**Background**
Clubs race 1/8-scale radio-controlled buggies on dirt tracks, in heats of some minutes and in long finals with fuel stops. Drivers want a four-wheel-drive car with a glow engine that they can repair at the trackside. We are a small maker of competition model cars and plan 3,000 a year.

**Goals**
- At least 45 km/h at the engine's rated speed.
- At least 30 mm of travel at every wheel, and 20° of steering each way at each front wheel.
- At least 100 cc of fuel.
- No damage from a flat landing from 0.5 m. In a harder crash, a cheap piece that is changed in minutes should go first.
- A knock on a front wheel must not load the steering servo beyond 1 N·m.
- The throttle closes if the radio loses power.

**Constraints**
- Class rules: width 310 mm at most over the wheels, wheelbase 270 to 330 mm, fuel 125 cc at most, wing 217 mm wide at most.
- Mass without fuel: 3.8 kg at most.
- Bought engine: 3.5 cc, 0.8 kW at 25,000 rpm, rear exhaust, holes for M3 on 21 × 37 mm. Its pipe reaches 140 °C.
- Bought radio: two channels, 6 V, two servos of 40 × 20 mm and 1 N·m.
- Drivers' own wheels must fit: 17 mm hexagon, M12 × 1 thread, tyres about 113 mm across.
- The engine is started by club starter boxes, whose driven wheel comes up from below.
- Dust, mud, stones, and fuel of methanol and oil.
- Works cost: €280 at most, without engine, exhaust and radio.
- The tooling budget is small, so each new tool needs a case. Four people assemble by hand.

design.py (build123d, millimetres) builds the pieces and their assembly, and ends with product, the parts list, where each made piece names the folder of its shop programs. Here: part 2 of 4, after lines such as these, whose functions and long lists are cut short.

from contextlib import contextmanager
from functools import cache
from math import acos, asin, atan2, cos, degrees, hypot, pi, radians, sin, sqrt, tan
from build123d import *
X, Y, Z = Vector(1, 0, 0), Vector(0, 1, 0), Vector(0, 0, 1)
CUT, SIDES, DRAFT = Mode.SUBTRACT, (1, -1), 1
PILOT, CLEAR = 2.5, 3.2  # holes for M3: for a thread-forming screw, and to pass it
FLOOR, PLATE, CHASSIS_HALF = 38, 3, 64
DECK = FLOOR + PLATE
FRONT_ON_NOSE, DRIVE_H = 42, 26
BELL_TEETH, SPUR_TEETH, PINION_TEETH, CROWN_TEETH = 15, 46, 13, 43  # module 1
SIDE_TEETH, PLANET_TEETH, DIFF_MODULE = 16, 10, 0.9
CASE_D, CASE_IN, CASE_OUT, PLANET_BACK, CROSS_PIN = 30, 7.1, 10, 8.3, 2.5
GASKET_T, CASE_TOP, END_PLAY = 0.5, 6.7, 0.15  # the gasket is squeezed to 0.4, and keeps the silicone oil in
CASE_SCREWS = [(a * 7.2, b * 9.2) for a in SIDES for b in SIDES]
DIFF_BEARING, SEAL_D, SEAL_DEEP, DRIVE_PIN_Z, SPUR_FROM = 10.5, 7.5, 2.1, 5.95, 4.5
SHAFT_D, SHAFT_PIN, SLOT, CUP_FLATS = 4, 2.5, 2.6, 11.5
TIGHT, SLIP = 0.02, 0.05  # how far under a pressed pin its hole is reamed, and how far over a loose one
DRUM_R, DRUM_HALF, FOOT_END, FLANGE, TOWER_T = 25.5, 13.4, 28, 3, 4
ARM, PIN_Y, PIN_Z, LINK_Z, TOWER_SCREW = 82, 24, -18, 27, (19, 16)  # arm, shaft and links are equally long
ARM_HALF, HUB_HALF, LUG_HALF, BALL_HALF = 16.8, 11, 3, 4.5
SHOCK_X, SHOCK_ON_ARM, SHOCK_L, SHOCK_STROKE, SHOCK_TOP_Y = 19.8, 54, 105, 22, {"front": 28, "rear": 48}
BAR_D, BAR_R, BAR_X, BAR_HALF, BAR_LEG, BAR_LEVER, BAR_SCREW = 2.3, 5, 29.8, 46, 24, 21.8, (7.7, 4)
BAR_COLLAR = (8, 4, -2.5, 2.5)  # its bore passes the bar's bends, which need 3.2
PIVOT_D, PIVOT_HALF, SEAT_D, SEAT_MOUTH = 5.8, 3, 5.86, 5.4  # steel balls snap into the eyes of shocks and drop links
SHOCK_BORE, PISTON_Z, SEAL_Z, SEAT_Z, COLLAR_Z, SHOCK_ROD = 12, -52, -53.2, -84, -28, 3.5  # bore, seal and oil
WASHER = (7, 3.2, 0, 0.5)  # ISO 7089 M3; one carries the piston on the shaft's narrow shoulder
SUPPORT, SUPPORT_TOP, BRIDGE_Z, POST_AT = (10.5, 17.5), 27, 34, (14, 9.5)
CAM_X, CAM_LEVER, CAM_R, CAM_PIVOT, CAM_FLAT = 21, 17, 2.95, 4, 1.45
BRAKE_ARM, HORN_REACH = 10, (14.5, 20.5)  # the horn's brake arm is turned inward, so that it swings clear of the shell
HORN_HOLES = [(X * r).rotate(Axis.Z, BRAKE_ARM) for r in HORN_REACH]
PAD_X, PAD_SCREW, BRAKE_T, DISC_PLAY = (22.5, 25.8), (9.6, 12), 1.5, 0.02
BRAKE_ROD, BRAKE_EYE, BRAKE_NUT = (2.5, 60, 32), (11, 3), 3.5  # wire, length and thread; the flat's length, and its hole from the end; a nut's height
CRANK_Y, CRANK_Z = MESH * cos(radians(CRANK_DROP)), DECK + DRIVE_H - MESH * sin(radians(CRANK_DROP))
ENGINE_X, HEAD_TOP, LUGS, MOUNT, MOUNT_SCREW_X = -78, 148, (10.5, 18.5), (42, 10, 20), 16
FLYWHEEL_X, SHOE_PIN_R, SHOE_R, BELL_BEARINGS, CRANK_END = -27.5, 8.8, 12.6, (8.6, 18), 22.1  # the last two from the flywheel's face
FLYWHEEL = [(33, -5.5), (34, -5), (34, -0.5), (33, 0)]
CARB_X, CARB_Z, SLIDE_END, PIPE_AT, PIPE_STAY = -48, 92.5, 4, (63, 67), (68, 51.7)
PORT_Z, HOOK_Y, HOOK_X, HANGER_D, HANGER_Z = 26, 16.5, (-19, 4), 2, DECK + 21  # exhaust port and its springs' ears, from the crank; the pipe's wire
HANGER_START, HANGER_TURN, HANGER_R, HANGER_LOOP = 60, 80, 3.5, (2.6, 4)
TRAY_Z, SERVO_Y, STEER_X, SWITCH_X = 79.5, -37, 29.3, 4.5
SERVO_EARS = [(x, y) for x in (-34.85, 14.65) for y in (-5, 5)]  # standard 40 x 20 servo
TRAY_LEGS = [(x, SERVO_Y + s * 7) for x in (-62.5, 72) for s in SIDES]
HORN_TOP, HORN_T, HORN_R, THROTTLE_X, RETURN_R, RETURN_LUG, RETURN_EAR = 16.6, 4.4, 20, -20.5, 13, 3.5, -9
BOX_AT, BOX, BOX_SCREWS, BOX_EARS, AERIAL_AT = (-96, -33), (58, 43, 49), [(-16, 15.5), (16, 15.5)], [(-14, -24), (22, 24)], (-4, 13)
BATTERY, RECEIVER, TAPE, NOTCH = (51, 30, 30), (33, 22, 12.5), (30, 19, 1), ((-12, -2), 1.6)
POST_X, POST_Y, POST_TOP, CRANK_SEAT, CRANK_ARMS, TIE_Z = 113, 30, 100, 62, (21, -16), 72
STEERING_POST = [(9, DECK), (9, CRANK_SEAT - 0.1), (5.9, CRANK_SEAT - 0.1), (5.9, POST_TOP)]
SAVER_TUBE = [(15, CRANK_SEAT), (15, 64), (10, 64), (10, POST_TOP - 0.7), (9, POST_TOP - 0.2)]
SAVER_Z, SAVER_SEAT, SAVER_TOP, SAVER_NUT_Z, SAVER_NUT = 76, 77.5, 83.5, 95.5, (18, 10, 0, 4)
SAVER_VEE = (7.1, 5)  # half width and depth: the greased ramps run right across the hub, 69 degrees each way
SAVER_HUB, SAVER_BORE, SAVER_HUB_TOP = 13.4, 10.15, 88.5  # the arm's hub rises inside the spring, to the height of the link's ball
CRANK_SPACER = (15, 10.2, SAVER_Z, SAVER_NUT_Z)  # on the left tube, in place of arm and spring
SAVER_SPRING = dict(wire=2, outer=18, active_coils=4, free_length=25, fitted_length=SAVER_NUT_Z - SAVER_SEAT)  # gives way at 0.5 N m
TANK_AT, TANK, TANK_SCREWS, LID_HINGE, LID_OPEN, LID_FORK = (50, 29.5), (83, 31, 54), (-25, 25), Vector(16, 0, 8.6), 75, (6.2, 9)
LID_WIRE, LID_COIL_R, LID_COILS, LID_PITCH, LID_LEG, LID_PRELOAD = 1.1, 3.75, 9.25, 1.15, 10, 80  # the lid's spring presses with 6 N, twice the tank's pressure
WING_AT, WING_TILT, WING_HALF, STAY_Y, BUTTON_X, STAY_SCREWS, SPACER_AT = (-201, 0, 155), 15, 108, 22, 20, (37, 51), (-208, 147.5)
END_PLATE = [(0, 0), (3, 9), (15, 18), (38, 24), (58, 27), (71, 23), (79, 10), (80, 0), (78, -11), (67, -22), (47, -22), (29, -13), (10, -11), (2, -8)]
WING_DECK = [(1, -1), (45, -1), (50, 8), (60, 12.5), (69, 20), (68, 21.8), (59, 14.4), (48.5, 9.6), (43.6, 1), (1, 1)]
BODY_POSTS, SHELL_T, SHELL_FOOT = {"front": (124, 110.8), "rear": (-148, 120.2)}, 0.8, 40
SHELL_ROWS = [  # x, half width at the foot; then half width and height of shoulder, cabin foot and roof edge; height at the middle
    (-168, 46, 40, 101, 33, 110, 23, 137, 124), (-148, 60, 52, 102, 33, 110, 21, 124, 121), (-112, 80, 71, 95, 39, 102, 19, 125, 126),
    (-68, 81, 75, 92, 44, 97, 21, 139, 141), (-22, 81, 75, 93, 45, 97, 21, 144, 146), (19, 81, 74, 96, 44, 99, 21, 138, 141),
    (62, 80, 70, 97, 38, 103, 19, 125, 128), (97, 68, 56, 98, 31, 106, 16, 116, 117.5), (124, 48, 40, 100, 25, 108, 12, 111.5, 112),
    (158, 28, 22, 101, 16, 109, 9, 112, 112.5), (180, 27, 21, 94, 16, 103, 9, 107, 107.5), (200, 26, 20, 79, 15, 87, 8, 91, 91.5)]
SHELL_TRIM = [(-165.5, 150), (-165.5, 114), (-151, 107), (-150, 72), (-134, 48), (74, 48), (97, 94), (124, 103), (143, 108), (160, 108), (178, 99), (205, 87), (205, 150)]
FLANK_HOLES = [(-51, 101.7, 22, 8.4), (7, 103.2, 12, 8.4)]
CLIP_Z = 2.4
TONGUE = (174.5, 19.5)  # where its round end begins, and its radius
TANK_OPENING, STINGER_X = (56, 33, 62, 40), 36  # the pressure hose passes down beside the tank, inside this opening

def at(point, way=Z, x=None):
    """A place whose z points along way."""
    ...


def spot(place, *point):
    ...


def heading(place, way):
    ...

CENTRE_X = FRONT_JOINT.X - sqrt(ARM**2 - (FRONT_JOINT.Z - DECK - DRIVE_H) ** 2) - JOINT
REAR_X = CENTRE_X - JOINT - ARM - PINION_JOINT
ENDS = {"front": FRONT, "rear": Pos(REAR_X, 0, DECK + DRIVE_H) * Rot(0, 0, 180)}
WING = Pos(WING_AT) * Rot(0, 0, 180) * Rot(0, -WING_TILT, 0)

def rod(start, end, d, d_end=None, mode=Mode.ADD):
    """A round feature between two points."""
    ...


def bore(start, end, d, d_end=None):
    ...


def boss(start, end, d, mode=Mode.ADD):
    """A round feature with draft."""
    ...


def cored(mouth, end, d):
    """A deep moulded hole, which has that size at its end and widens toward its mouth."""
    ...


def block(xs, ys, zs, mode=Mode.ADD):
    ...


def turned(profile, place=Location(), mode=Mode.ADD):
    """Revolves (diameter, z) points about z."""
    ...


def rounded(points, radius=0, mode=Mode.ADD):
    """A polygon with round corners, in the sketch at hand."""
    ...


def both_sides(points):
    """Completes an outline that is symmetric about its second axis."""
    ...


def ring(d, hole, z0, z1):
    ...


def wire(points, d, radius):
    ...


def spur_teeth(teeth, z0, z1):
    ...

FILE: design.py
# ---------------------------------------------------------------- centre supports and brakes

def make_centre_support():
    inner, outer = SUPPORT
    with BuildPart() as support:
        with BuildSketch(Plane.YZ.offset(POST_AT[0])):
            rounded(both_sides([(13, -DRIVE_H), (13, SUPPORT_TOP)]), 1)
        extrude(amount=outer - POST_AT[0], both=True, taper=DRAFT / 2)
        with BuildSketch(Plane.YZ.offset(inner)):
            rounded(both_sides([(6, -23), (6, -15), (10.6, -15), (10.6, -6)]), 1)
            rounded(both_sides([(5.5, 3), (11, 3), (11, 9), (5.5, 9), (5.5, 15.5), (10.6, 15.5), (10.6, 18.5), (5, 18.5), (5, 24)]), 1)
            Circle(10.2, mode=CUT)
        extrude(amount=4.5, taper=DRAFT, mode=CUT)
        with BuildSketch(Plane.YZ.offset(outer)):
            with Locations((0, SUPPORT_TOP - 2.7)):
                RectangleRounded(10.4, 5.2, 1)
        extrude(amount=CAM_X + 5 - outer, taper=DRAFT / 2)  # the cam's bearing
        for s in SIDES:
            x, y = POST_AT
            rod((x, s * y, SUPPORT_TOP - 1), (x, s * y, BRIDGE_Z), 6.6)
            bore((x, s * y, BRIDGE_Z), (x, s * y, BRIDGE_Z - 14), PILOT)
            bore((x, s * y, -DRIVE_H), (x, s * y, 8.5 - DRIVE_H), PILOT)
            cored((outer, s * PAD_SCREW[0], PAD_SCREW[1]), (inner, s * PAD_SCREW[0], PAD_SCREW[1]), PILOT - 0.1)
        bore((CAM_X, 0, 20), (CAM_X, 0, 30), 2 * CAM_R + 0.1)
        bore(X * inner, X * (DIFF_BEARING + 5), 16)  # seat of a 688 bearing
        bore(X * inner, X * outer, 14)
    return support.part


def make_bridge():
    hook = THROTTLE_X - RETURN_R - CENTRE_X
    with BuildPart() as plate:
        with BuildSketch():
            rounded(both_sides([(POST_AT[0] + 3, -13.5), (CAM_X + 5, -4), (CAM_X + 5, 4), (POST_AT[0] + 3, 13.5)]), 3)
            rounded([(hook - 4, RETURN_EAR), (-POST_AT[0], RETURN_EAR), (-POST_AT[0], -1), (hook - 4, -1)], 2)
            with Locations((hook, RETURN_EAR + 3)):
                Circle(1, mode=CUT)  # for the throttle's return spring
            with GridLocations(2 * POST_AT[0], 2 * POST_AT[1], 2, 2):
                Circle(CLEAR / 2, mode=CUT)
            with GridLocations(2 * CAM_X, 1, 2, 1):
                Circle(CAM_PIVOT / 2, mode=CUT)
        extrude(amount=2)
    return plate.part


LEVER_Z, ROD_Z, CAM_EYE = SUPPORT_TOP + 0.1, TRAY_Z + HORN_TOP + 0.6 - DECK - DRIVE_H, ((4, 2.9), 1)  # the eye's slot and half thickness


def make_brake_cam():
    slot, half = CAM_EYE
    with BuildPart() as cam:
        with BuildSketch(Plane.XY.offset(LEVER_Z)):
            rounded(both_sides([(2, -3), (12, -half), (CAM_LEVER, -half), (CAM_LEVER, half), (12, half), (2, 3)]))
            Circle(3.6)
        extrude(amount=2)
        for s in SIDES:
            block((s * (CAM_LEVER - 3.3), s * (CAM_LEVER + 3.3)), (-half, half), (LEVER_Z, ROD_Z + 3))
        with BuildSketch(Plane.XZ):
            with Locations((CAM_LEVER, ROD_Z), (-CAM_LEVER, ROD_Z)):
                SlotOverall(*slot)  # the brake rod slides through
        extrude(amount=2, both=True, mode=CUT)
        rod(Z * LEVER_Z, Z * 21, 2 * CAM_R)
        with BuildSketch(Plane.XY.offset(21)):
            Circle(CAM_R)
            rounded(both_sides([(CAM_FLAT, -3), (CAM_FLAT, 0), (0.6, 3)]), mode=Mode.INTERSECT)  # a corner pushes the pad when it turns one way only
        extrude(amount=-12)
        turned([(5.6, LEVER_Z + 2), (5.4, BRIDGE_Z - 0.2), (CAM_PIVOT - 0.1, BRIDGE_Z - 0.2), (CAM_PIVOT - 0.1, BRIDGE_Z + 2)])
    return cam.part


def make_brake_pad():
    with BuildPart() as pad:
        with BuildSketch():
            rounded(both_sides([(13.4, 7), (13.4, 16.5)]), 2)
            with Locations(*[(s * PAD_SCREW[0], PAD_SCREW[1]) for s in SIDES]):
                Circle(1.65, mode=CUT)
        extrude(amount=BRAKE_T)
    return pad.part


def make_brake_disc():
    with BuildPart() as disc:
        with BuildSketch():
            Circle(13)
            with BuildSketch(mode=CUT):
                Circle(6.85)
                Rectangle(CUP_FLATS + 0.15, 14, mode=Mode.INTERSECT)
        extrude(amount=BRAKE_T)
    return disc.part


def make_brake_link():
    (d, length, _), (flat, end) = BRAKE_ROD, BRAKE_EYE
    with BuildPart() as link:
        with BuildSketch(Plane.YZ.offset(-end)):
            Rectangle(1.96 * d, 0.4 * d)
        extrude(amount=flat)
        with BuildSketch(Plane.YZ.offset(flat - end)):
            Rectangle(1.96 * d, 0.4 * d)
        with BuildSketch(Plane.YZ.offset(flat - end + 1.2 * d)):
            Circle(d / 2)
        loft()
        rod(X * (flat - end + 1.2 * d), X * (length - end), d)  # M2.5
        bore(-Z, Z, d + 0.1)
    return link.part


# ---------------------------------------------------------------- clutch and engine mounts

SHOE_PINS = [(SHOE_PIN_R * cos(radians(a)), SHOE_PIN_R * sin(radians(a))) for a in (0, 120, 240)]
CRANK_CONE = [(9, -5.5), (7.2, -1)]  # it ends short of the face, so that the nut draws the flywheel onto it


def make_flywheel():
    with BuildPart() as flywheel:
        turned(FLYWHEEL)  # knurled, for the starter box's wheel
        turned([*CRANK_CONE, (CRANK_CONE[1][0], 0)], mode=CUT)
        for x, y in SHOE_PINS:
            bore((x, y, -6), (x, y, 0), SHAFT_PIN - TIGHT)
    return flywheel.part


def make_clutch_shoe():
    with BuildPart() as shoe:
        with BuildSketch(Plane.XY.offset(0.2)):
            Circle(SHOE_R)
            Circle(6.2, mode=CUT)
            Polygon((0, 0), *(X.rotate(Axis.Z, angle) * 20 for angle in (-20, 32, 84)), align=None, mode=Mode.INTERSECT)
            rounded([(SHOE_R, 1.5), (10.6, -4.5), (15, -4.5), (15, 1.5)], mode=CUT)  # relief at the heel
        extrude(amount=8.1, taper=0.6 * DRAFT)
        add(ring(30, 20.6, 6.3, 9), mode=CUT)  # the step takes the garter spring
        cored((SHOE_PIN_R, 0, 0.2), (SHOE_PIN_R, 0, 6.3), SHAFT_PIN + 0.15)
    return shoe.part


def make_clutch_bell():
    inner, outer = BELL_BEARINGS
    with BuildPart() as bell:
        turned([(28.2, 0.5), (28, inner + 1.4), (BELL_TEETH + 2, inner + 1.4), (BELL_TEETH + 2, outer + 4)])
        spur_teeth(BELL_TEETH, inner + 4.4, outer + 4)
        turned([(2 * SHOE_R + 0.04, 0), (2 * SHOE_R - 0.1, inner), (10, inner), (10, inner + 4), (8.5, inner + 4), (8.5, outer), (10, outer), (10, outer + 4)], mode=CUT)
    return bell.part


ENGINE_MOUNT_HOLES = [(s * x, d) for s in SIDES for x, d in ((LUGS[0], 3), (MOUNT_SCREW_X, 4))]  # M3 and M4


def make_engine_mount():
    with BuildPart() as mount:
        Box(*MOUNT, align=(Align.CENTER, Align.CENTER, Align.MIN))
        for x, d in ENGINE_MOUNT_HOLES:
            bore((x, 0, 0), (x, 0, MOUNT[2]), d)
    return mount.part


# ---------------------------------------------------------------- steering, radio and tank

def make_steering_post():
    with BuildPart() as post:
        turned(STEERING_POST)
        turned([(4, DECK), (4, DECK + 10), (3.3, DECK + 10), (3.3, DECK + 13)], mode=CUT)  # M4
        turned([(3, POST_TOP), (3, POST_TOP - 8), (2.5, POST_TOP - 8), (2.5, POST_TOP - 10)], mode=CUT)  # M3
    return post.part


def make_saver_tube():
    with BuildPart() as tube:
        turned(SAVER_TUBE)  # M10 x 1 at the top
        bore(Z * 0, Z * 120, 6)
    return tube.part


def make_saver_nut():
    return ring(*SAVER_NUT)  # M10 x 1, knurled


def make_crank_spacer():
    return ring(*CRANK_SPACER)


def saver_vee(mode):
    with BuildSketch(Plane.XZ) as vee:
        Polygon((-SAVER_VEE[0], SAVER_Z), (0, SAVER_Z - SAVER_VEE[1]), (SAVER_VEE[0], SAVER_Z), align=None)
    extrude(vee.sketch, amount=8, both=True, mode=mode)


def make_bellcrank():
    ahead, behind = CRANK_ARMS
    with BuildPart() as crank:
        with BuildSketch(Plane.XY.offset(TIE_Z - 2)):
            Polygon((behind, -3), (0, -5), (ahead, -3), (ahead, 3), (0, 5), (behind, 3), align=None)
            with Locations((ahead, 0), (behind, 0)):
                Circle(3.8)
        extrude(amount=2, both=True, taper=DRAFT)
        for z in (64, SAVER_Z):
            boss(Z * (TIE_Z - 2), Z * z, 15.2)
        for x in CRANK_ARMS:
            boss((x, 0, TIE_Z - 2), (x, 0, TIE_Z - 7), 7.2)
        saver_vee(CUT)
        for z in (64, SAVER_Z):
            cored(Z * z, Z * (TIE_Z - 2), 10.15)
        bore((ahead, 0, 60), (ahead, 0, 80), PILOT)
        bore((behind, 0, 60), (behind, 0, 80), 3)  # M3
    return crank.part

def make_saver_arm():
    with BuildPart() as arm:
        saver_vee(Mode.ADD)
        boss(Z * SAVER_SEAT, Z * (SAVER_Z - 6), 15.2, Mode.INTERSECT)
        boss(Z * SAVER_SEAT, Z * SAVER_Z, SAVER_SPRING["outer"])
        boss(Z * SAVER_SEAT, Z * SAVER_HUB_TOP, SAVER_HUB)
        with BuildSketch(Plane.XY.offset(SAVER_SEAT)):
            rounded(both_sides([(4.4, 4.5), (4.4, 12.5)]))
        extrude(amount=-3.3, taper=DRAFT)
        with BuildSketch(Plane.XY.offset(SAVER_SEAT)):
            rounded(both_sides([(4.4, 9.5), (4.4, 12.5), (3, HORN_R)]))
            with Locations((0, HORN_R)):
                Circle(3.6)
        extrude(amount=SAVER_TOP - SAVER_SEAT, taper=DRAFT)  # the arm steps up beside the spring
        bore(Z * 60, Z * SAVER_HUB_TOP, SAVER_BORE)
        boss((0, HORN_R, SAVER_SEAT), (0, HORN_R, SAVER_TOP - 7), 6.8)
        bore((0, HORN_R, 70), (0, HORN_R, 90), PILOT)
    return arm.part


def make_drag_link():
    with BuildPart() as link:
        with BuildSketch(Plane.XY.offset(-1.2)):
            Rectangle(5.5, 2 * POST_Y)
        extrude(amount=1.7, both=True, taper=DRAFT)
        for s in SIDES:
            for z in (2.9, -2.9):
                boss((0, s * POST_Y, -1.2), (0, s * POST_Y, z), 8.4)
        with GridLocations(1, 2 * POST_Y, 1, 2):
            Cylinder(2.1, 6, mode=CUT)
    return link.part


def make_top_plate():
    ahead = BODY_POSTS["front"][0] - POST_X
    with BuildPart() as plate:
        with BuildSketch():
            rounded([(-4.5, -POST_Y - 4.5), (4, -POST_Y - 4.5), (ahead + 6, 0), (4, POST_Y + 4.5), (-4.5, POST_Y + 4.5)], 3.5)
            with Locations((0, POST_Y), (0, -POST_Y), (ahead, 0)):
                Circle(CLEAR / 2, mode=CUT)
        extrude(amount=2)
    return plate.part


SERVO_PLACES = {"throttle": Pos(THROTTLE_X, SERVO_Y, TRAY_Z), "steering": Pos(STEER_X, SERVO_Y, TRAY_Z) * Rot(0, 0, 180)}
SWITCH_SCREWS = [(SWITCH_X, SERVO_Y + s * 10) for s in SIDES]


def make_radio_tray():
    xs = [x for x, y in TRAY_LEGS]
    with BuildPart() as tray:
        with BuildSketch(Plane.XY.offset(TRAY_Z)):
            with Locations(((min(xs) + max(xs)) / 2, SERVO_Y)):
                RectangleRounded(max(xs) - min(xs) + 8.4, 27.4, 3)
        extrude(amount=-3, taper=DRAFT)
        for x, y in TRAY_LEGS:
            boss((x, y, TRAY_Z), (x, y, DECK), 8)
            bore((x, y, TRAY_Z), (x, y, DECK + 11), 4.8, 3.8)
            cored((x, y, DECK), (x, y, DECK + 9), PILOT - 0.1)
        for x, y in [tuple(spot(place, *ear))[:2] for place in SERVO_PLACES.values() for ear in SERVO_EARS] + SWITCH_SCREWS:
            boss((x, y, TRAY_Z), (x, y, TRAY_Z - 8), 6.4)
            cored((x, y, TRAY_Z - 8), (x, y, TRAY_Z), PILOT - 0.1)
        with BuildSketch(Plane.XY.offset(TRAY_Z)):
            with Locations(*[(min(xs) + 4, SERVO_Y + s * 6) for s in SIDES]):
                Rectangle(3, 4.8)
        extrude(amount=-7.5, taper=DRAFT)  # webs from the rear legs to the bosses
        for place in SERVO_PLACES.values():
            with Locations(place * Pos(-10.1, 0, 0)):
                Box(40.9, 20.5, 20, mode=CUT)
        with Locations((SWITCH_X, SERVO_Y, TRAY_Z)):
            Box(7.4, 13.4, 20, mode=CUT)
    return tray.part


def servo_spline(extra):
    """The 25-tooth servo spline, in the sketch at hand."""
    Polygon(*[Vector(2.95 - 0.3 * (k % 2) + extra, 0).rotate(Axis.Z, 7.2 * k) for k in range(50)], align=None)


def horn_hub():
    rod(Z * HORN_TOP, Z * 12, 9, 8.8)
    with BuildSketch(Plane.XY.offset(12)) as spline:
        servo_spline(0.02)
    extrude(spline.sketch, amount=2.9, mode=CUT)
    bore(Z * 12, Z * HORN_TOP, CLEAR)


def make_steering_horn():
    with BuildPart() as horn:
        with BuildSketch(Plane.XY.offset(HORN_TOP)):
            with Locations((0, -HORN_R / 2)):
                SlotCenterToCenter(HORN_R, 7.4, rotation=90)
        extrude(amount=-2.6, taper=DRAFT)
        horn_hub()
        bore((0, -HORN_R, 12), (0, -HORN_R, HORN_TOP), CLEAR)
    return horn.part


ROD_SLOT, RETURN_Z = (7.6, 2.3, 1.6), DECK + DRIVE_H + BRIDGE_Z + 1  # the slot's length, height and shift outward


def make_throttle_horn():
    reach, height = CARB_X - THROTTLE_X, CARB_Z - TRAY_Z
    with BuildPart() as horn:
        with BuildSketch(Plane.XY.offset(HORN_TOP)):
            with Locations(HORN_HOLES[1] / 2):
                SlotCenterToCenter(HORN_REACH[1], 6, rotation=BRAKE_ARM)
        extrude(amount=-HORN_T, taper=DRAFT)
        with BuildSketch(Plane.XY.offset(HORN_TOP)):
            Polygon((0, -3), (0, 3), (reach + 6, 1.5), (reach - 7.5, 1.5), (reach - 7.5, -1.5), (reach + 6, -1.5), align=None)
        extrude(amount=-6.2, taper=DRAFT)
        block((-7, 1), (-4, 4), (0, 12), CUT)
        horn_hub()
        with BuildSketch(Plane.XZ):
            with Locations((reach - ROD_SLOT[2], height)):
                SlotOverall(*ROD_SLOT[:2])  # the throttle rod slides through
        extrude(amount=2, both=True, mode=CUT)
        with BuildSketch(Plane.XY.offset(HORN_TOP)):
            with Locations((-RETURN_R, RETURN_LUG - 1.75)):
                Rectangle(3, 3.6)
        extrude(amount=RETURN_Z - TRAY_Z - HORN_TOP + 2, taper=DRAFT / 2)
        with Locations(at((-RETURN_R, RETURN_LUG - 1.75, RETURN_Z - TRAY_Z), X)):
            Cylinder(0.6, 4, mode=CUT)  # for the return spring
        for hole in HORN_HOLES:
            bore(hole + Z * 12, hole + Z * HORN_TOP, 2)  # M2
    return horn.part


THROTTLE_ROD = (2, SLIDE_END - SERVO_Y + 1.5 + 6, 4)  # shank, length, head


def make_radio_box():
    length, width, height = BOX
    with BuildPart() as box:
        with BuildSketch(Plane.XY.offset(height)):
            RectangleRounded(length, width, 4)
        extrude(amount=-height, taper=DRAFT / 2)
        with BuildSketch(Plane.XY.offset(height)):
            RectangleRounded(length - 4, width - 4, 2)
        extrude(amount=2 - height, taper=DRAFT / 2, mode=CUT)
        for x, y in BOX_SCREWS:
            boss((x, y + 0.7, 1), (x, y + 0.7, 9), 7.8)
            bore((x, y, 0), (x, y, 8), PILOT)
        for x, y in BOX_EARS:
            boss((x, y, height), (x, y, height - 8), 7)
            bore((x, y, height), (x, y, height - 8), PILOT)
        block((length / 2 - 3, length / 2 + 1), NOTCH[0], (height - NOTCH[1], height), CUT)  # the leads pass here
    return box.part


def make_radio_lid():
    with BuildPart() as lid:
        with BuildSketch():
            RectangleRounded(*BOX[:2], 4)
            with Locations(*BOX_EARS):
                Circle(3.5)
                Circle(CLEAR / 2, mode=CUT)
        extrude(amount=2)
        with BuildSketch():
            RectangleRounded(BOX[0] - 4.3, BOX[1] - 4.3, 2)
            RectangleRounded(BOX[0] - 6.7, BOX[1] - 6.7, 0.8, mode=CUT)
            with Locations((BOX[0] / 2, sum(NOTCH[0]) / 2)):
                Rectangle(10, 10, mode=CUT)
        extrude(amount=-2)  # a lip keeps dirt out
        boss((*AERIAL_AT, 2), (*AERIAL_AT, 20), 7.4)
        cored((*AERIAL_AT, 20), (*AERIAL_AT, 2), 3)  # the tube is pushed down this taper until it wedges
        bore((*AERIAL_AT, 0), (*AERIAL_AT, 2), 1.6)  # for the aerial wire
    return lid.part


TANK_OUTLET, TANK_VENT = Vector(-TANK[0] / 2, 8, 2.4), Vector(32, 8, 2)  # both in the top: the fuel hose runs high above the clutch
OUTLET_RUN, PICKUP_Z = 6.5, 3  # the outlet turns down this far in, to a hose that ends this high in the tank
TANK_PICKUP = Vector(TANK_OUTLET.X + OUTLET_RUN, TANK_OUTLET.Y, 0)


def nipple(root, way, depth=2):
    """For silicone hose of 2.4 bore."""
    rod(root - way * 0.5, root + way * 7, 4.2, 3.6)
    cored(root + way * 7, root - way * depth, 1.6)


def make_tank():
    length, width, height = TANK
    with BuildPart() as tank:
        with BuildSketch(Plane.XY.offset(height)):
            RectangleRounded(length, width, 5)
        extrude(amount=-height, taper=DRAFT)
        with BuildSketch(Plane.XY.offset(height)):
            RectangleRounded(length - 3, width - 3, 3.5)
        extrude(amount=1.5 - height, taper=DRAFT, mode=CUT)
        for x in TANK_SCREWS:
            boss((x, 0, 1), (x, 0, 10), 7)
            bore((x, 0, 0), (x, 0, 8), PILOT - 0.1)  # blind, for a screw through the chassis
    return tank.part


def make_tank_top():
    length, width, _ = TANK
    with BuildPart() as top:
        with BuildSketch():
            RectangleRounded(length, width, 5)
        extrude(amount=2)
        with BuildSketch():
            RectangleRounded(length - 3.2, width - 3.2, 3.4)
            RectangleRounded(length - 5.6, width - 5.6, 2.2, mode=CUT)
        extrude(amount=-2)  # the lip that is welded into the tank
        boss(Z * 2, Z * 7.5, 22)
        with BuildSketch(Plane.XY.offset(2)):
            with Locations(*[(LID_HINGE.X, s * (LID_FORK[1] + 1.7)) for s in SIDES]):
                Rectangle(7, 3)
        extrude(amount=LID_HINGE.Z + 1.4, taper=DRAFT)
        x = LID_HINGE.X + LID_LEG
        block((x - 2, x), (-7, -3), (2, LID_HINGE.Z - LID_COIL_R - LID_WIRE / 2))  # the spring's leg rests here
        turned([(16.8, -1), (17, 4.2), (18.4, 4.2), (18.45, 7), (19.2, 7.5)], mode=CUT)
        bore(LID_HINGE - Y * 14, LID_HINGE + Y * 14, 1.98)
        nipple(TANK_VENT, Z)
        with BuildSketch(Plane.XY.offset(2)):
            with Locations((TANK_OUTLET.X, TANK_OUTLET.Y)):
                Rectangle(OUTLET_RUN + 2.5, 4.8, align=(Align.MIN, Align.CENTER))
        extrude(amount=3, taper=DRAFT)  # over the outlet's passage
        nipple(TANK_OUTLET, -X, OUTLET_RUN)
        nipple(TANK_PICKUP, -Z, TANK_OUTLET.Z + 1)
    return top.part


def make_tank_lid():
    (x, _, z), (inner, outer) = LID_HINGE, LID_FORK
    tail = (z - 2 - 1.1 * cos(radians(LID_OPEN))) / sin(radians(LID_OPEN))  # meets the tank when the lid is open
    face = x - LID_COIL_R - LID_WIRE / 2
    step = [(face - 0.3, -inner), (face - 0.3, 4.6), (face, 4.6)]  # clear of the coils, up to the spring's leg
    with BuildPart() as lid:
        with BuildSketch(Plane.XY.offset(z)):
            Circle(10.8)
            rounded([(-13.5, -4.2), (0, -4.2), (0, -outer), (x + tail, -outer), (x + tail, -inner), *step,
                     (face, inner), (x + tail, inner), (x + tail, outer), (0, outer), (0, 4.2), (-13.5, 4.2)])  # tab behind, fork ahead
        extrude(amount=1.1, both=True)
        for s in SIDES:
            rod((x, s * inner, z), (x, s * outer, z), 5.4)
        with BuildSketch(Plane.XY.offset(z + 1.1)):
            rounded([(face - 3, -outer), (face - 0.3, -outer), *step[1:], (face, outer), (face - 3, outer)])
        extrude(amount=LID_LEG - 1, taper=DRAFT / 2)  # the spring's other leg presses on this wall
        turned([(15.8, z), (15.8, z - 3.3), (17, z - 3.3), (16.8, z - 4.1)])  # the bead keeps the O-ring on
        turned([(12.8, z - 1.1), (13, z - 4.1)], mode=CUT)
        bore((x, -outer, z), (x, outer, z), 2.15)
    return lid.part


def make_lid_spring():
    """About z, the hinge: one leg along x, the other along y."""
    r, high = LID_COIL_R, LID_COILS * LID_PITCH
    with BuildPart() as spring:
        add(ring(2 * r + LID_WIRE, 2 * r - LID_WIRE, -high / 2 - LID_WIRE / 2, high / 2 + LID_WIRE / 2))
        rod((0, -r, high / 2), (LID_LEG, -r, high / 2), LID_WIRE - 0.01)
        rod((-r, 0, -high / 2), (-r, LID_LEG, -high / 2), LID_WIRE - 0.01)
    return spring.part


def make_pipe_hanger():
    """Spring wire from the pipe's nose, with a loop that is screwed down on a standoff."""
    (x, y), (r, tail) = PIPE_STAY, HANGER_LOOP
    with BuildPart() as hanger:
        with BuildLine(Plane.XY.offset(HANGER_Z)) as path:
            FilletPolyline((HANGER_START, PIPE_AT[0]), (HANGER_TURN, PIPE_AT[0]), (HANGER_TURN, y + r), (x, y + r), radius=HANGER_R)
            JernArc((x, y + r), (-1, 0), r, 180)
            Line((x, y - r), (x + tail, y - r))
        with BuildSketch(Plane((HANGER_START, PIPE_AT[0], HANGER_Z), z_dir=X)):
            Circle(HANGER_D / 2)
        sweep(path=path.line)
    return hanger.part


# ---------------------------------------------------------------- wing and shell

def make_wing():
    with BuildPart() as wing:
        with BuildSketch(Plane.XZ):
            rounded(WING_DECK)
        extrude(amount=WING_HALF - 1, both=True)
        with BuildPart():
            with BuildSketch(Plane.YZ):
                rounded(both_sides([(30, 0), (75, -3), (WING_HALF - 1, -8), (WING_HALF - 1, 1), (30, 1)]))
            extrude(amount=5)
            with BuildSketch(Plane.XZ):
                rounded([(1, 0), (3.2, 0), (3, -8), (1.2, -8)])
            extrude(amount=WING_HALF, both=True, mode=Mode.INTERSECT)  # the leading edge droops toward the ends
        with BuildPart():
            with BuildSketch(Plane.XZ):
                with BuildLine():
                    Spline(*END_PLATE, periodic=True)
                make_face()
            extrude(amount=WING_HALF + 1, both=True)
            with BuildSketch(Plane.YZ):
                for s in SIDES:
                    rounded([(s * (WING_HALF - 1.2 + k * w), z) for k, w, z in ((1, 1.3, 0), (1, 0.8, 30), (-1, 0.8, 30), (-1, 1.3, 0), (-1, 0.8, -30), (1, 0.8, -30))])
            extrude(amount=100, both=True, mode=Mode.INTERSECT)
        for y in (-36, 0, 36):
            with BuildSketch(Plane.XZ.offset(y)):
                rounded([(32, 0.5), (45, 0.5), (49, 8.5)])
            extrude(amount=1, both=True)
        for s in SIDES:
            block((44.6, 48.4), (s * 6, s * 30), (-2, 10), CUT)  # windows
            bore((BUTTON_X, s * STAY_Y, -2), (BUTTON_X, s * STAY_Y, 2), CLEAR)
    return wing.part


WING_BUTTON = [(15, 0), (15, 0.8), (8, 3.5)]


def make_wing_button():
    with BuildPart() as button:
        turned(WING_BUTTON)
        bore(Z * 0, Z * 4, CLEAR)
    return button.part


def make_wing_stay():
    tower, screw = REAR_X - FLANGE - TOWER_T, WING * Pos(BUTTON_X, 0, -1)
    ahead, behind = [(p.X, p.Z) for p in (spot(WING, 4, 0, -1), spot(WING, 42, 0, -1))]
    with BuildPart() as stay:
        with BuildSketch(Plane.XZ):
            rounded([(tower, 99), (tower, 123), (tower - 6, 124), ahead, behind, (-241, 157), (-226, 140), (-213, 120), (-181, 99)])
            rounded([(-184, 106), (-184, 124), (-199, 138), (-208, 122)], 1.5, CUT)
            rounded([(-212, 126), (-204, 141), (-216, 145), (-225, 148)], 1, CUT)
        extrude(amount=2.9, both=True)
        for z in STAY_SCREWS:
            bore((tower, 0, DECK + DRIVE_H + z), (tower - 9, 0, DECK + DRIVE_H + z), PILOT)
        bore(screw.position, spot(screw, 0, 0, -8), PILOT)
        bore((SPACER_AT[0], -3, SPACER_AT[1]), (SPACER_AT[0], 3, SPACER_AT[1]), CLEAR)
    return stay.part


SPACER = (7, 2 * STAY_Y - 5.8)


def make_wing_spacer():
    with BuildPart() as spacer:
        rod(Z * 0, Z * SPACER[1], SPACER[0])
        for z, s in ((0, 1), (SPACER[1], -1)):
            turned([(3, z), (3, z + s * 11), (2.5, z + s * 11), (2.5, z + s * 13)], mode=CUT)  # M3
    return spacer.part


def body_post_top(x, z):
    turned([(8, z - 2), (8, z), (4.6, z), (4.6, z + 6), (2.5, z + 7.5)], Pos(x, 0))
    bore((x, -3, z + CLIP_Z), (x, 3, z + CLIP_Z), 1.6)


def make_front_post():
    x, z = BODY_POSTS["front"]
    with BuildPart() as post:
        rod((x, 0, POST_TOP + 2), (x, 0, z - 2), 7)
        body_post_top(x, z)
        bore((x, 0, POST_TOP + 2), (x, 0, POST_TOP + 9), PILOT)
    return post.part


def make_rear_post():
    (x, z), tower, low = BODY_POSTS["rear"], REAR_X - FLANGE, DECK + DRIVE_H + STAY_SCREWS[0]
    with BuildPart() as post:
        with BuildSketch(Plane.XZ):
            rounded([(tower, low - 4), (tower + 10, low - 4), (x + 3, z - 7), (x + 3, z - 2), (tower, z - 2)])
        extrude(amount=2.7, both=True)
        body_post_top(x, z)
        for up in (0, 9):
            bore((tower, 0, low + up), (tower + 8, 0, low + up), PILOT)
    return post.part


@cache
def shell_form(wall):
    """The shell's solid shape, so far under its outer skin."""
    sections = []
    for x, foot, *rest, crown in SHELL_ROWS:
        half = [Vector(x, foot, SHELL_FOOT), *(Vector(x, y, z) for y, z in zip(rest[::2], rest[1::2]))]
        corners = half + [Vector(x, 0, crown)] + [Vector(x, -p.Y, p.Z) for p in reversed(half)]
        points = [corners[0], *(a + (b - a) * k for a, b in zip(corners, corners[1:]) for k in (0.13, 0.5, 0.87)), corners[-1]]
        inward = [X.cross(b - a).normalized() for a, b in zip(points[:1] + points, points[1:] + points[-1:])]
        steep = 1.5 if x == SHELL_ROWS[-1][0] else 1  # the nose falls away, so its wall is cut on the slant
        points = [p + way * wall * steep for p, way in zip(points, inward)]
        run = [0, *(k + f for k in range(len(corners) - 1) for f in (0.15, 0.5, 0.85)), len(corners) - 1]
        sections.append(Wire([Edge.make_spline(points, parameters=run), Edge.make_line(points[-1], points[0])]))
    return Solid.make_loft(sections)


SHELL_HOLES = [(ENGINE_X, CRANK_Y, 66), (BOX_AT[0] + AERIAL_AT[0], BOX_AT[1] + AERIAL_AT[1], 8), *((x, 0, 5) for x, z in BODY_POSTS.values())]


def shell_side():
    """What is left of the shell, seen from the side."""
    with BuildSketch() as side:
        rounded(SHELL_TRIM)
        fillet(side.vertices().filter_by_position(Axis.Y, 0, 140), 9)
    return side.sketch


def make_shell():
    with BuildPart() as shell:
        add(shell_form(0))
        with BuildSketch(Plane.XZ):
            add(shell_side())
        extrude(amount=100, both=True, mode=Mode.INTERSECT)
        add(shell_form(SHELL_T), mode=CUT)
        with BuildSketch(Plane.XY.offset(60)):
            for x, y, d in SHELL_HOLES:
                with Locations((x, y)):
                    Circle(d / 2)
            with Locations(TANK_OPENING[:2]):
                RectangleRounded(*TANK_OPENING[2:], 11)
            with Locations((TONGUE[0], 0)):
                Rectangle(30, 60, align=(Align.MIN, Align.CENTER))
                Circle(TONGUE[1], mode=CUT)
        extrude(amount=100, mode=CUT)
        with BuildSketch(Plane.XZ.offset(25)):
            for x, z, length, height in FLANK_HOLES:
                with Locations((x, z)):
                    SlotOverall(length, height)
        extrude(amount=60, mode=CUT)
        with BuildSketch(Plane.XZ.offset(-60)):
            with Locations((STINGER_X, PIPE_AT[1] - 15)):
                SlotCenterToCenter(30, 16, rotation=90)  # for the exhaust
        extrude(amount=-30, mode=CUT)
    return shell.part


# ---------------------------------------------------------------- bought parts

def make_screw(head, d, length):
    """head: "cap" (ISO 4762), "button" (ISO 7380), "sunk" (ISO 10642) or "set" (ISO 4026); "flat" for the engine's slots."""
    shank = [(0.8 * d, -length), (d, 0.12 * d - length)]
    shape = {"cap": [(d, 0), (1.5 * d + 1, 0), (1.5 * d + 1, 0.9 * d), (1.5 * d + 0.5, d)],
             "button": [(d, 0), (1.9 * d, 0), (1.9 * d, 0.1 * d), (1.5 * d, 0.36 * d), (d, 0.55 * d)],
             "sunk": [(d, -0.62 * d), (2.24 * d, 0)], "set": [(d, 0)], "flat": [(d, 0), (8.5, 0), (8.5, 1.5)]}[head]
    with BuildPart() as screw:
        turned(shank + shape)
        with BuildSketch(Plane.XY.offset(shape[-1][1])):
            RegularPolygon({"cap": 0.4, "set": 0.25}.get(head, 0.32) * d, 6, major_radius=False)
        extrude(amount=-0.4 * d, mode=CUT)
    return screw.part


def make_shoulder_screw(d, length, thread, reach):
    with BuildPart() as screw:
        turned([(thread, -reach), (thread, 0), (d, 0), (d, length), (1.75 * d, length), (1.75 * d, length + 0.75 * d)])
        with BuildSketch(Plane.XY.offset(length + 0.75 * d)):
            RegularPolygon(d / 4, 6, major_radius=False)
        extrude(amount=-0.4 * d, mode=CUT)
    return screw.part


def make_hexagon(flats, hole, height, collar=0):
    """A nut or a standoff; collar: the nylon insert."""
    with BuildPart() as nut:
        with BuildSketch():
            RegularPolygon(flats / 2, 6, major_radius=False)
        extrude(amount=height)
        if collar:
            rod(Z * height, Z * (height + collar), flats - 0.3, flats - 1.1)
        bore(Z * 0, Z * (height + collar), hole)
    return nut.part


def make_bearing_ring(d, outside, width, outer):
    split = d + 0.325 * (outside - d)
    return ring(outside, split + 0.2, 0, width) if outer else ring(split, d, 0, width)


def make_pin(d, length):
    with BuildPart() as pin:
        Cylinder(d / 2, length)
    return pin.part


def make_o_ring(d, cord):
    with BuildPart() as seal:
        Torus((d + cord) / 2, cord / 2)
    return seal.part


def make_link_eye():
    with BuildPart() as eye:
        Cylinder(5.5, 4)
        rod(X * 4.5, X * 11, 4, 7)
        rod(X * 11, X * 22, 7)
        bore(X * 10, X * 22, 3.4)  # the turnbuckle forms its thread here, and stays where it is set
        Sphere(4.03, mode=CUT)
    return eye.part

def make_link_ball():
    with BuildPart() as ball:
        Sphere(4)
        Cylinder(2.2, 2 * BALL_HALF)
        Cylinder(1.53, 2 * BALL_HALF, mode=CUT)
    return ball.part


def make_pivot_ball():
    with BuildPart() as ball:
        Sphere(PIVOT_D / 2)
        Cylinder(2.1, 2 * PIVOT_HALF)
        Cylinder(1.53, 2 * PIVOT_HALF, mode=CUT)
    return ball.part


def make_bar_ball():
    with BuildPart() as ball:
        Sphere(PIVOT_D / 2)
        turned([(3.6, 0), (3.6, 3.6), (6.5, 3.6), (6.5, 8.4)])
        bore(Z * -3, Z * 9, BAR_D + 0.04)
        bore(Z * 6, (4, 0, 6), 3)  # M3
    return ball.part


def make_bar_collar():
    with BuildPart() as collar:
        add(ring(*BAR_COLLAR))
        bore(X * 0, X * BAR_COLLAR[0], 3)  # M3
    return collar.part


def make_turnbuckle():
    with BuildPart() as link:
        rod(X * 11, X * (ARM - 11), 4)
        block((ARM / 2 - 3, ARM / 2 + 3), (-2.5, 2.5), (-2.5, 2.5))
    return link.part


LUG_TOP = DECK + MOUNT[2] + 5


def spring_ears(middle):
    """A bar across the engine or the header, with a hole at each end for a spring's hook."""
    with Locations(middle):
        Box(2, 2 * HOOK_Y + 5, 5)
    for s in SIDES:
        bore(middle + (-1, s * HOOK_Y, 0), middle + (1, s * HOOK_Y, 0), 1.5)


def make_engine():
    """Crankcase, cylinder and carburettor of a 3.5 cc glow engine, from the middle of its crank under the cylinder."""
    carb, nose = Vector(CARB_X - ENGINE_X, 0, CARB_Z - CRANK_Z), FLYWHEEL_X - ENGINE_X - 7
    with BuildPart() as engine:
        turned([(22, -18), (26.6, -15), (26.6, 14), (21, 20), (21, nose)], at((0, 0, 0), X))
        block((-15, 15), (-23, 23), (LUG_TOP - 5 - CRANK_Z, LUG_TOP - CRANK_Z))
        rod(Z * 0, Z * 47, 26)
        for z in (35, 39, 43):
            rod(Z * z, Z * (z + 1.5), 33)
        rod(Z * PORT_Z, (-21, 0, PORT_Z), 12)  # exhaust stub
        spring_ears(Vector(HOOK_X[1] + 1, 0, PORT_Z))
        rod((carb.X, 0, 0), carb + Z * 11, 11)
        rod(carb - Y * 14, carb + Y * 12, 13)
        rod(carb + Y * 9, carb + Y * 18, 5)  # main needle
        rod(carb + Y * 16, carb + (9, 16, -5), 3)  # fuel inlet
        bore(carb - Y * 14, carb + Y * 6, 9.1)
        bore(carb, carb + Z * 11, 7)
        bore(X * 10, X * nose, 10.1)
        with GridLocations(2 * LUGS[0], 2 * LUGS[1], 2, 2):
            Cylinder(CLEAR / 2, 12, mode=CUT)
    return engine.part


def make_engine_head():
    top = HEAD_TOP - CRANK_Z
    with BuildPart() as head:
        rod(Z * 47, Z * top, 27)
        for k in range(9):
            rod(Z * (top - 4.1 * k), Z * (top - 4.1 * k - 1.4), 60)
        bore(Z * 54, Z * top, 17)
        rod(Z * 54, Z * 61, 8)  # glow plug
    return head.part


def make_head_bumper():
    with BuildPart() as tube:
        rod((13, 0, 3), (31, 0, 3), 6)
        bore((13, 0, 3), (31, 0, 3), 2.4)
    return tube.part


def make_crankshaft():
    with BuildPart() as crank:
        turned([(10, -38), (10, -6.5), (9, -6.5), *CRANK_CONE, (6.35, CRANK_CONE[1][1]), (6.35, BELL_BEARINGS[0]), (5, BELL_BEARINGS[0]), (5, CRANK_END)])
        bore(Z * (CRANK_END - 8), Z * CRANK_END, 3)
    return crank.part


def make_carburettor_slide():
    with BuildPart() as slide:
        turned([(5, 0), (5, 10), (9, 10), (9, CRANK_Y - SLIDE_END + 6)])
        bore(Z * 0, Z * 8, 2)
    return slide.part


def make_air_filter():
    start, foam = Vector(CARB_X, CRANK_Y, CARB_Z + 7), Vector(-24, 12, 121)
    with BuildPart() as cleaner:
        rod(start, start + Z * 12, 14)
        rod(start + (2, -1, 7), foam + X * 7, 10)
        turned([(22, 0), (29, 3), (29, 38), (22, 41)], at(foam, X))
        bore(start, start + Z * 4, 10.6)
    return cleaner.part


def make_tuned_pipe():
    (y, z), port = PIPE_AT, Vector(ENGINE_X - 16, CRANK_Y, CRANK_Z + PORT_Z)
    with BuildPart() as pipe:
        add(wire([port, port - X * 24, (port.X - 24, y, z), (-55, y, z)], 14, 17))
        turned([(16, -62), (16, -54), (25, -5), (25, 50), (18, 60)], at((0, y, z), X))
        rod((STINGER_X, y, z), (STINGER_X, 88, z), 9)
        rod((45, y, z), (45, y, z + 17), 3.5)  # pressure tap
        rod((58, y, HANGER_Z), (67, y, HANGER_Z), 7)
        bore((HANGER_START, y, HANGER_Z), (67, y, HANGER_Z), HANGER_D + 0.04)
        bore((64, y, HANGER_Z), (64, y, HANGER_Z + 4), 3)  # M3, for the hanger's set screw
        rod(port, port - X * 8, 17.6)
        spring_ears(port + X * (HOOK_X[0] + 15))
        bore(port, port - X * 6.2, 14.6)  # the gasket's socket
        bore((STINGER_X, y + 5, z), (STINGER_X, 88, z), 7)
    return pipe.part


def make_header_gasket():
    with BuildPart() as gasket:
        add(ring(15, 10, 0, 7.9))
        bore(Z * 0, Z * 6.5, 11.8)
    return gasket.part


def make_fuel_filter():
    with BuildPart() as unit:
        turned([(3.4, -11), (3.4, -6), (7, -5), (7, 5), (3.4, 6), (3.4, 11)])
        bore(Z * -11, Z * 11, 1.8)
    return unit.part


def make_servo():
    with BuildPart() as case:
        block((-30.3, 10.1), (-10, 10), (-26.7, 10))
        with BuildSketch():
            with Locations((-10.1, 0)):
                RectangleRounded(54.5, 20, 1.6)
            with Locations(*SERVO_EARS):
                Circle(1.7, mode=CUT)  # eyelets
        extrude(amount=2.5)
        rod(Z * 10, Z * 11.6, 13)
        bore(Z * 9.6, Z * 11.6, 6.1)
    return case.part


def make_servo_output():
    with BuildPart() as output:
        rod(Z * 9.6, Z * 11.9, 5.9)
        with BuildSketch(Plane.XY.offset(11.9)):
            servo_spline(0)
        extrude(amount=3)
        bore(Z * 10.1, Z * 15, 3)
    return output.part


def make_box(length, width, height):
    with BuildPart() as unit:
        with BuildSketch():
            RectangleRounded(length, width, 2.5)
        extrude(amount=height)
    return unit.part


def make_switch():
    with BuildPart() as switch:
        block((-3.5, 3.5), (-6.5, 6.5), (-10, 0))
        block((-3.5, 3.5), (-13, 13), (0, 1))
        block((-1.6, 1.6), (-1.6, 5.6), (-2, 1), CUT)
        with GridLocations(1, 20, 1, 2):
            Cylinder(CLEAR / 2, 3, mode=CUT)
    return switch.part


def make_switch_slider():
    with BuildPart() as slider:
        block((-1.5, 1.5), (-1.5, 1.5), (-2, 6))
    return slider.part


CABLE_TIE_BUNDLE = 13.8
CABLE_TIE_W = 2.5  # strap width
CABLE_TIE_T = 1  # strap thickness
CABLE_TIE_HEAD_L = 5  # head length, along the strap
CABLE_TIE_HEAD_W = 4.7  # width over all, across the head or its screw eye
CABLE_TIE_HEAD_H = 3.6  # head height, outward from the bundle
CABLE_TIE_HOLE = 0  # screw hole in the eye, 0 without one
CABLE_TIE_EYE_T = 0  # thickness of the eye, 0 without one


def make_cable_tie_tie():
    r = CABLE_TIE_BUNDLE / 2
    with BuildPart() as tie:
        with Locations((-r - CABLE_TIE_T / 2, 0, -r - CABLE_TIE_HEAD_H / 2)):
            Box(CABLE_TIE_HEAD_L, CABLE_TIE_HEAD_W, CABLE_TIE_HEAD_H)
            fillet(tie.edges().filter_by(Axis.Z), CABLE_TIE_HEAD_L / 5)
            fillet(tie.faces().sort_by(Axis.Z)[0].edges(), CABLE_TIE_T / 3)
            Box(CABLE_TIE_T * 2, CABLE_TIE_W + 0.6, CABLE_TIE_HEAD_H, mode=Mode.SUBTRACT)  # the slot for the tail
            Box(CABLE_TIE_T, CABLE_TIE_W, CABLE_TIE_HEAD_H)  # the tail, cut flush
        with BuildSketch(Plane.XZ):  # the strap leaves the head sideways and comes back down into it
            Circle(r + CABLE_TIE_T)
            with Locations((-(r + CABLE_TIE_T) / 2, -(r + CABLE_TIE_T) / 2)):
                Rectangle(r + CABLE_TIE_T, r + CABLE_TIE_T)
            Circle(r, mode=Mode.SUBTRACT)
            with Locations((-r / 2, -r / 2)):
                Rectangle(r, r, mode=Mode.SUBTRACT)
        extrude(amount=CABLE_TIE_W / 2, both=True)
        if CABLE_TIE_HOLE:  # the screw eye below the head, its back flush with the head's side, so that the tail runs along the wall
            with BuildSketch(Plane((-r - CABLE_TIE_T / 2 - CABLE_TIE_HEAD_L / 2, 0, -r - CABLE_TIE_HEAD_H - CABLE_TIE_HOLE), (0, 1, 0), (1, 0, 0))):
                Circle(CABLE_TIE_HOLE)
                with Locations((0, CABLE_TIE_HOLE / 2 + 0.5)):
                    Rectangle(1.4 * CABLE_TIE_HOLE, CABLE_TIE_HOLE + 1)
                Circle(CABLE_TIE_HOLE / 2, mode=Mode.SUBTRACT)
            extrude(amount=CABLE_TIE_EYE_T)
    return tie.part


AERIAL = (52, 143, 92)


def make_aerial():
    with BuildPart() as tube:
        with BuildLine(Plane.XZ) as path:
            Line((0, 0), (0, AERIAL[0]))
            JernArc((0, AERIAL[0]), (0, 1), *AERIAL[1:])
        with BuildSketch():
            Circle(1.6)
            Circle(0.9, mode=CUT)
        sweep(path=path.line)
    return tube.part


def make_aerial_cap():
    with BuildPart() as cap:
        turned([(5, -8), (5.6, -6), (5.6, 14), (4, 15)])
        bore(Z * -8, Z * 0, 3)
    return cap.part


def make_body_clip():
    return wire([(0, -9, 0), (0, 17, 0), (7, 17, 0), (7, 9, 0), (2.2, 4.5, 0), (3, 0, 0), (2.2, -4, 0), (4.5, -9, 0)], 1.2, 2)


if __name__ == "__main__":
    places, bodies, steps = {}, {"frame": []}, [[]]
    joins, joints, loops, couples, stops, springs, followers = [], [], [], [], [], [], []
    settled = {f"{end} {side} shock": 2 for end in ENDS for side in ("left", "right")}

    def put(piece, place, body="frame", way=Z, travel=60, path=None, together=False):
        """Adds a copy, and the step that brings it in; way is in the piece's own axes, path in the car's."""
        places.setdefault(piece, []).append(place)
        name = f"{piece}-{len(places[piece])}"
        bodies.setdefault(body, []).append(name)
        if together:
            steps[-1][-1]["put"].append(name)
        elif not steps[-1]:
            steps[-1].append({"put": [name]})
        elif path:
            steps[-1].append({"put": [name], "path": path})
        else:
            steps[-1].append({"put": [name], "from": heading(place, way), "travel": travel})
        return name

    @contextmanager
    def aside(name, way, travel=120, path=None):
        """What is put inside is built as a group, and then brought in."""
        steps.append([])
        yield
        group = steps.pop()
        coming = {} if not steps[-1] else {"path": path} if path else {"from": way, "travel": travel}
        steps[-1] += [{"group": name, "steps": group}, {"put": ["@" + name], **coming}]

    def joint(name, kind, on, place, way=Z, **more):
        joints.append({"name": name, "type": kind, "on": on, "moves": name, "at": place.position, "axis": heading(place, way), **more})

    def loop(first, second, place, way=Z, **more):
        loops.append({"between": [first, second], "at": place.position, "axis": heading(place, way), **more})

    def pulls(piece, start, end, first="frame", second="frame"):
        """A spring that is hooked in at both ends."""
        springs.append({"copy": put(piece, at(start, end - start), second, path=[Z * 8, Y * -150 if first != "frame" else X * -60, Z * 80]), "from": [first, start], "to": [second, end]})

    def bearing(size, place, still, turning, way=Z):
        put(f"Bearing {size} outer", place, still, way)
        return put(f"Bearing {size} inner", place, turning, together=True)

    def chassis_screws(holes, place=Pos(0, 0, DECK), piece="Sunk forming screw M3x10"):
        for x, y, size in holes:
            put("Sunk screw M4x10" if size == 4 else piece, place * at((x, y, -PLATE), -Z), travel=30)

    def differential(name, place, main_gear, outputs):
        """outputs: the bodies of the two cups, first the one at the main gear."""
        joint(name, "hinge", "frame", place)
        sides = []

        def output(end, body):
            bearing("688", end * Pos(0, 0, DIFF_BEARING), "frame", name)
            put("Output cup", end, body)
            put("Output seal", end * Pos(0, 0, CASE_IN + SEAL_DEEP - 0.9), name, -Z)
            put("Side shim", end * Pos(0, 0, CASE_IN), name, -Z)
            put("Drive pin", end * at((0, 0, DRIVE_PIN_Z), Y, X), body, path=[heading(end, Y * 7.55), heading(end, Z * -40)])
            sides.append(put("Side gear", end, body, -Z))
            joint(body, "hinge", name, place)

        put("Diff case", place, name)
        output(place * Rot(180, 0, 0), outputs[1])
        with aside(name + " planets", heading(place, Z)):
            put("Cross pin", place * Rot(0, 90, 0), name)
            planets = [put("Planet gear", place * at((0, 0, 0), X * s, Y), f"{name} planet {k}") for k, s in enumerate(SIDES, 1)]
            for s in SIDES:
                put("Planet shim", place * at(X * s * (PLANET_BACK - 0.05), X * s), name)
        put("Diff gasket", place * Pos(0, 0, CASE_TOP), name)
        with aside(name + " lid", heading(place, Z)):
            put(main_gear, place, name)
            output(place, outputs[0])
        for x, y in CASE_SCREWS:
            put("Sunk forming screw M3x10", place * Pos(x, y, CASE_OUT), name)
        ratio = SIDE_TEETH / PLANET_TEETH
        for k, s in enumerate(SIDES, 1):
            joint(f"{name} planet {k}", "hinge", name, place, X * s)
            couples.append({"follows": f"{name} planet {k}", "drive": outputs[1], "ratio": ratio, "between": [planets[k - 1], sides[0]]})
        couples.append({"follows": outputs[0], "drive": f"{name} planet 1", "ratio": -1 / ratio, "between": [sides[1], planets[0]]})

    def drive_shaft(name, inner, output, outer, cup_body, cup_piece, cup_place):
        """A shaft with a sliding pin at its inner end and a universal joint at its outer; inner, outer: their centres."""
        place = at(inner.position, outer.position - inner.position, heading(outer, X))
        bone, fork = (place * at((0, 0, z), Y, X) for z in (0, ARM))
        put("Drive shaft", place, name)
        put("Bone pin", bone, name + " pin")
        put("Joint barrel", fork, name + " barrel")
        bell = put(cup_piece, cup_place, cup_body, Z if cup_piece == "Axle" else -Z)
        joins.append([put("Joint pin", outer * at((0, 0, 0), X), cup_body), bell, "press"])
        joint(name + " pin", "turn-slide", output, inner, about=heading(inner, X))
        joint(name, "hinge", name + " pin", bone)
        joint(name + " barrel", "hinge", name, fork)
        for s in SIDES:
            loop(name + " barrel", cup_body, outer * Pos(2 * s, 0, 0), X)

    def ball_link(name, ends, axis, hosts, way, path=None):
        """A turnbuckle with a ball link at each end; hosts: the bodies that the balls are screwed to."""
        along = (ends[1] - ends[0]).normalized()
        square = axis[0] - along * along.dot(axis[0])
        with aside(name, way, 40, path):
            put("Turnbuckle", at((ends[0] + ends[1] - along * ARM) / 2, square, along), name)  # midway: the servo's link is 2 mm longer
            for end, s, host, ball_axis in zip(ends, SIDES, hosts, axis):
                put("Link eye", at(end, square, along * s), name, -X)
                put("Link ball", at(end, ball_axis), host, together=True)

    def bolt(piece, place, grip, body="frame"):
        put(piece, place, body, travel=30)
        put("Lock nut M3", place * at((0, 0, -grip), -Z), body, travel=15)

    def shock(name, end, place, arm, stand, up):
        """It comes with its standoff, and its eye is lowered into the arm's slot; up: square to the arm."""
        rod_body = name + " rod"
        with aside(name, X, path=[up * 12, heading(place, X * 40)]):
            tube = put("Shock body", place, name)
            put("Shock seal", place * Pos(0, 0, SEAL_Z - 1.2), name, -Z)
            put("Shock guide", place, name, -Z)
            nut = put("Shock nut", place, name, -Z)
            with aside(name + " piston", heading(place, Z)):
                put("Shock shaft", place, rod_body)
                washer = put("Washer M3", place * Pos(0, 0, PISTON_Z), rod_body)
                put("Piston", place * Pos(0, 0, WASHER[-1]), rod_body)
                put("Lock nut M3", place * Pos(0, 0, PISTON_Z + WASHER[-1] + 2.5), rod_body)
            put("Bladder", place, name)
            cap = put("Shock cap", place, name)
            joins.append([put("Cap bush", place * at((0, 0, 0), X), name), cap, "press"])
            put(f"{end.title()} collar", place, name, -Z, 100)
            coil = put(f"{end.title()} spring", place * Pos(0, 0, SEAT_Z), name, -Z, 100)
            seat = put("Spring seat", place, rod_body, -Z)
            eye = put("Shock eye", place, rod_body, -Z)
            joins.append([put("Pivot ball", place * at(Z * -SHOCK_L, X), arm), eye, "snap"])
            put("Shock standoff", stand, way=-Z)
        joint(rod_body, "hinge", arm, place * Pos(0, 0, -SHOCK_L), X)
        joint(name, "slide", rod_body, place * Pos(0, 0, PISTON_Z), -Z, range=[0, SHOCK_STROKE])
        loop("frame", name, place, X)
        stops.extend([{"joint": name, "at": 0, "between": [washer, tube]}, {"joint": name, "at": SHOCK_STROKE, "between": [seat, nut]}])
        springs.append({"copy": coil, "from": [name, spot(place, 0, 0, COLLAR_Z)], "to": [rod_body, spot(place, 0, 0, SEAT_Z)]})
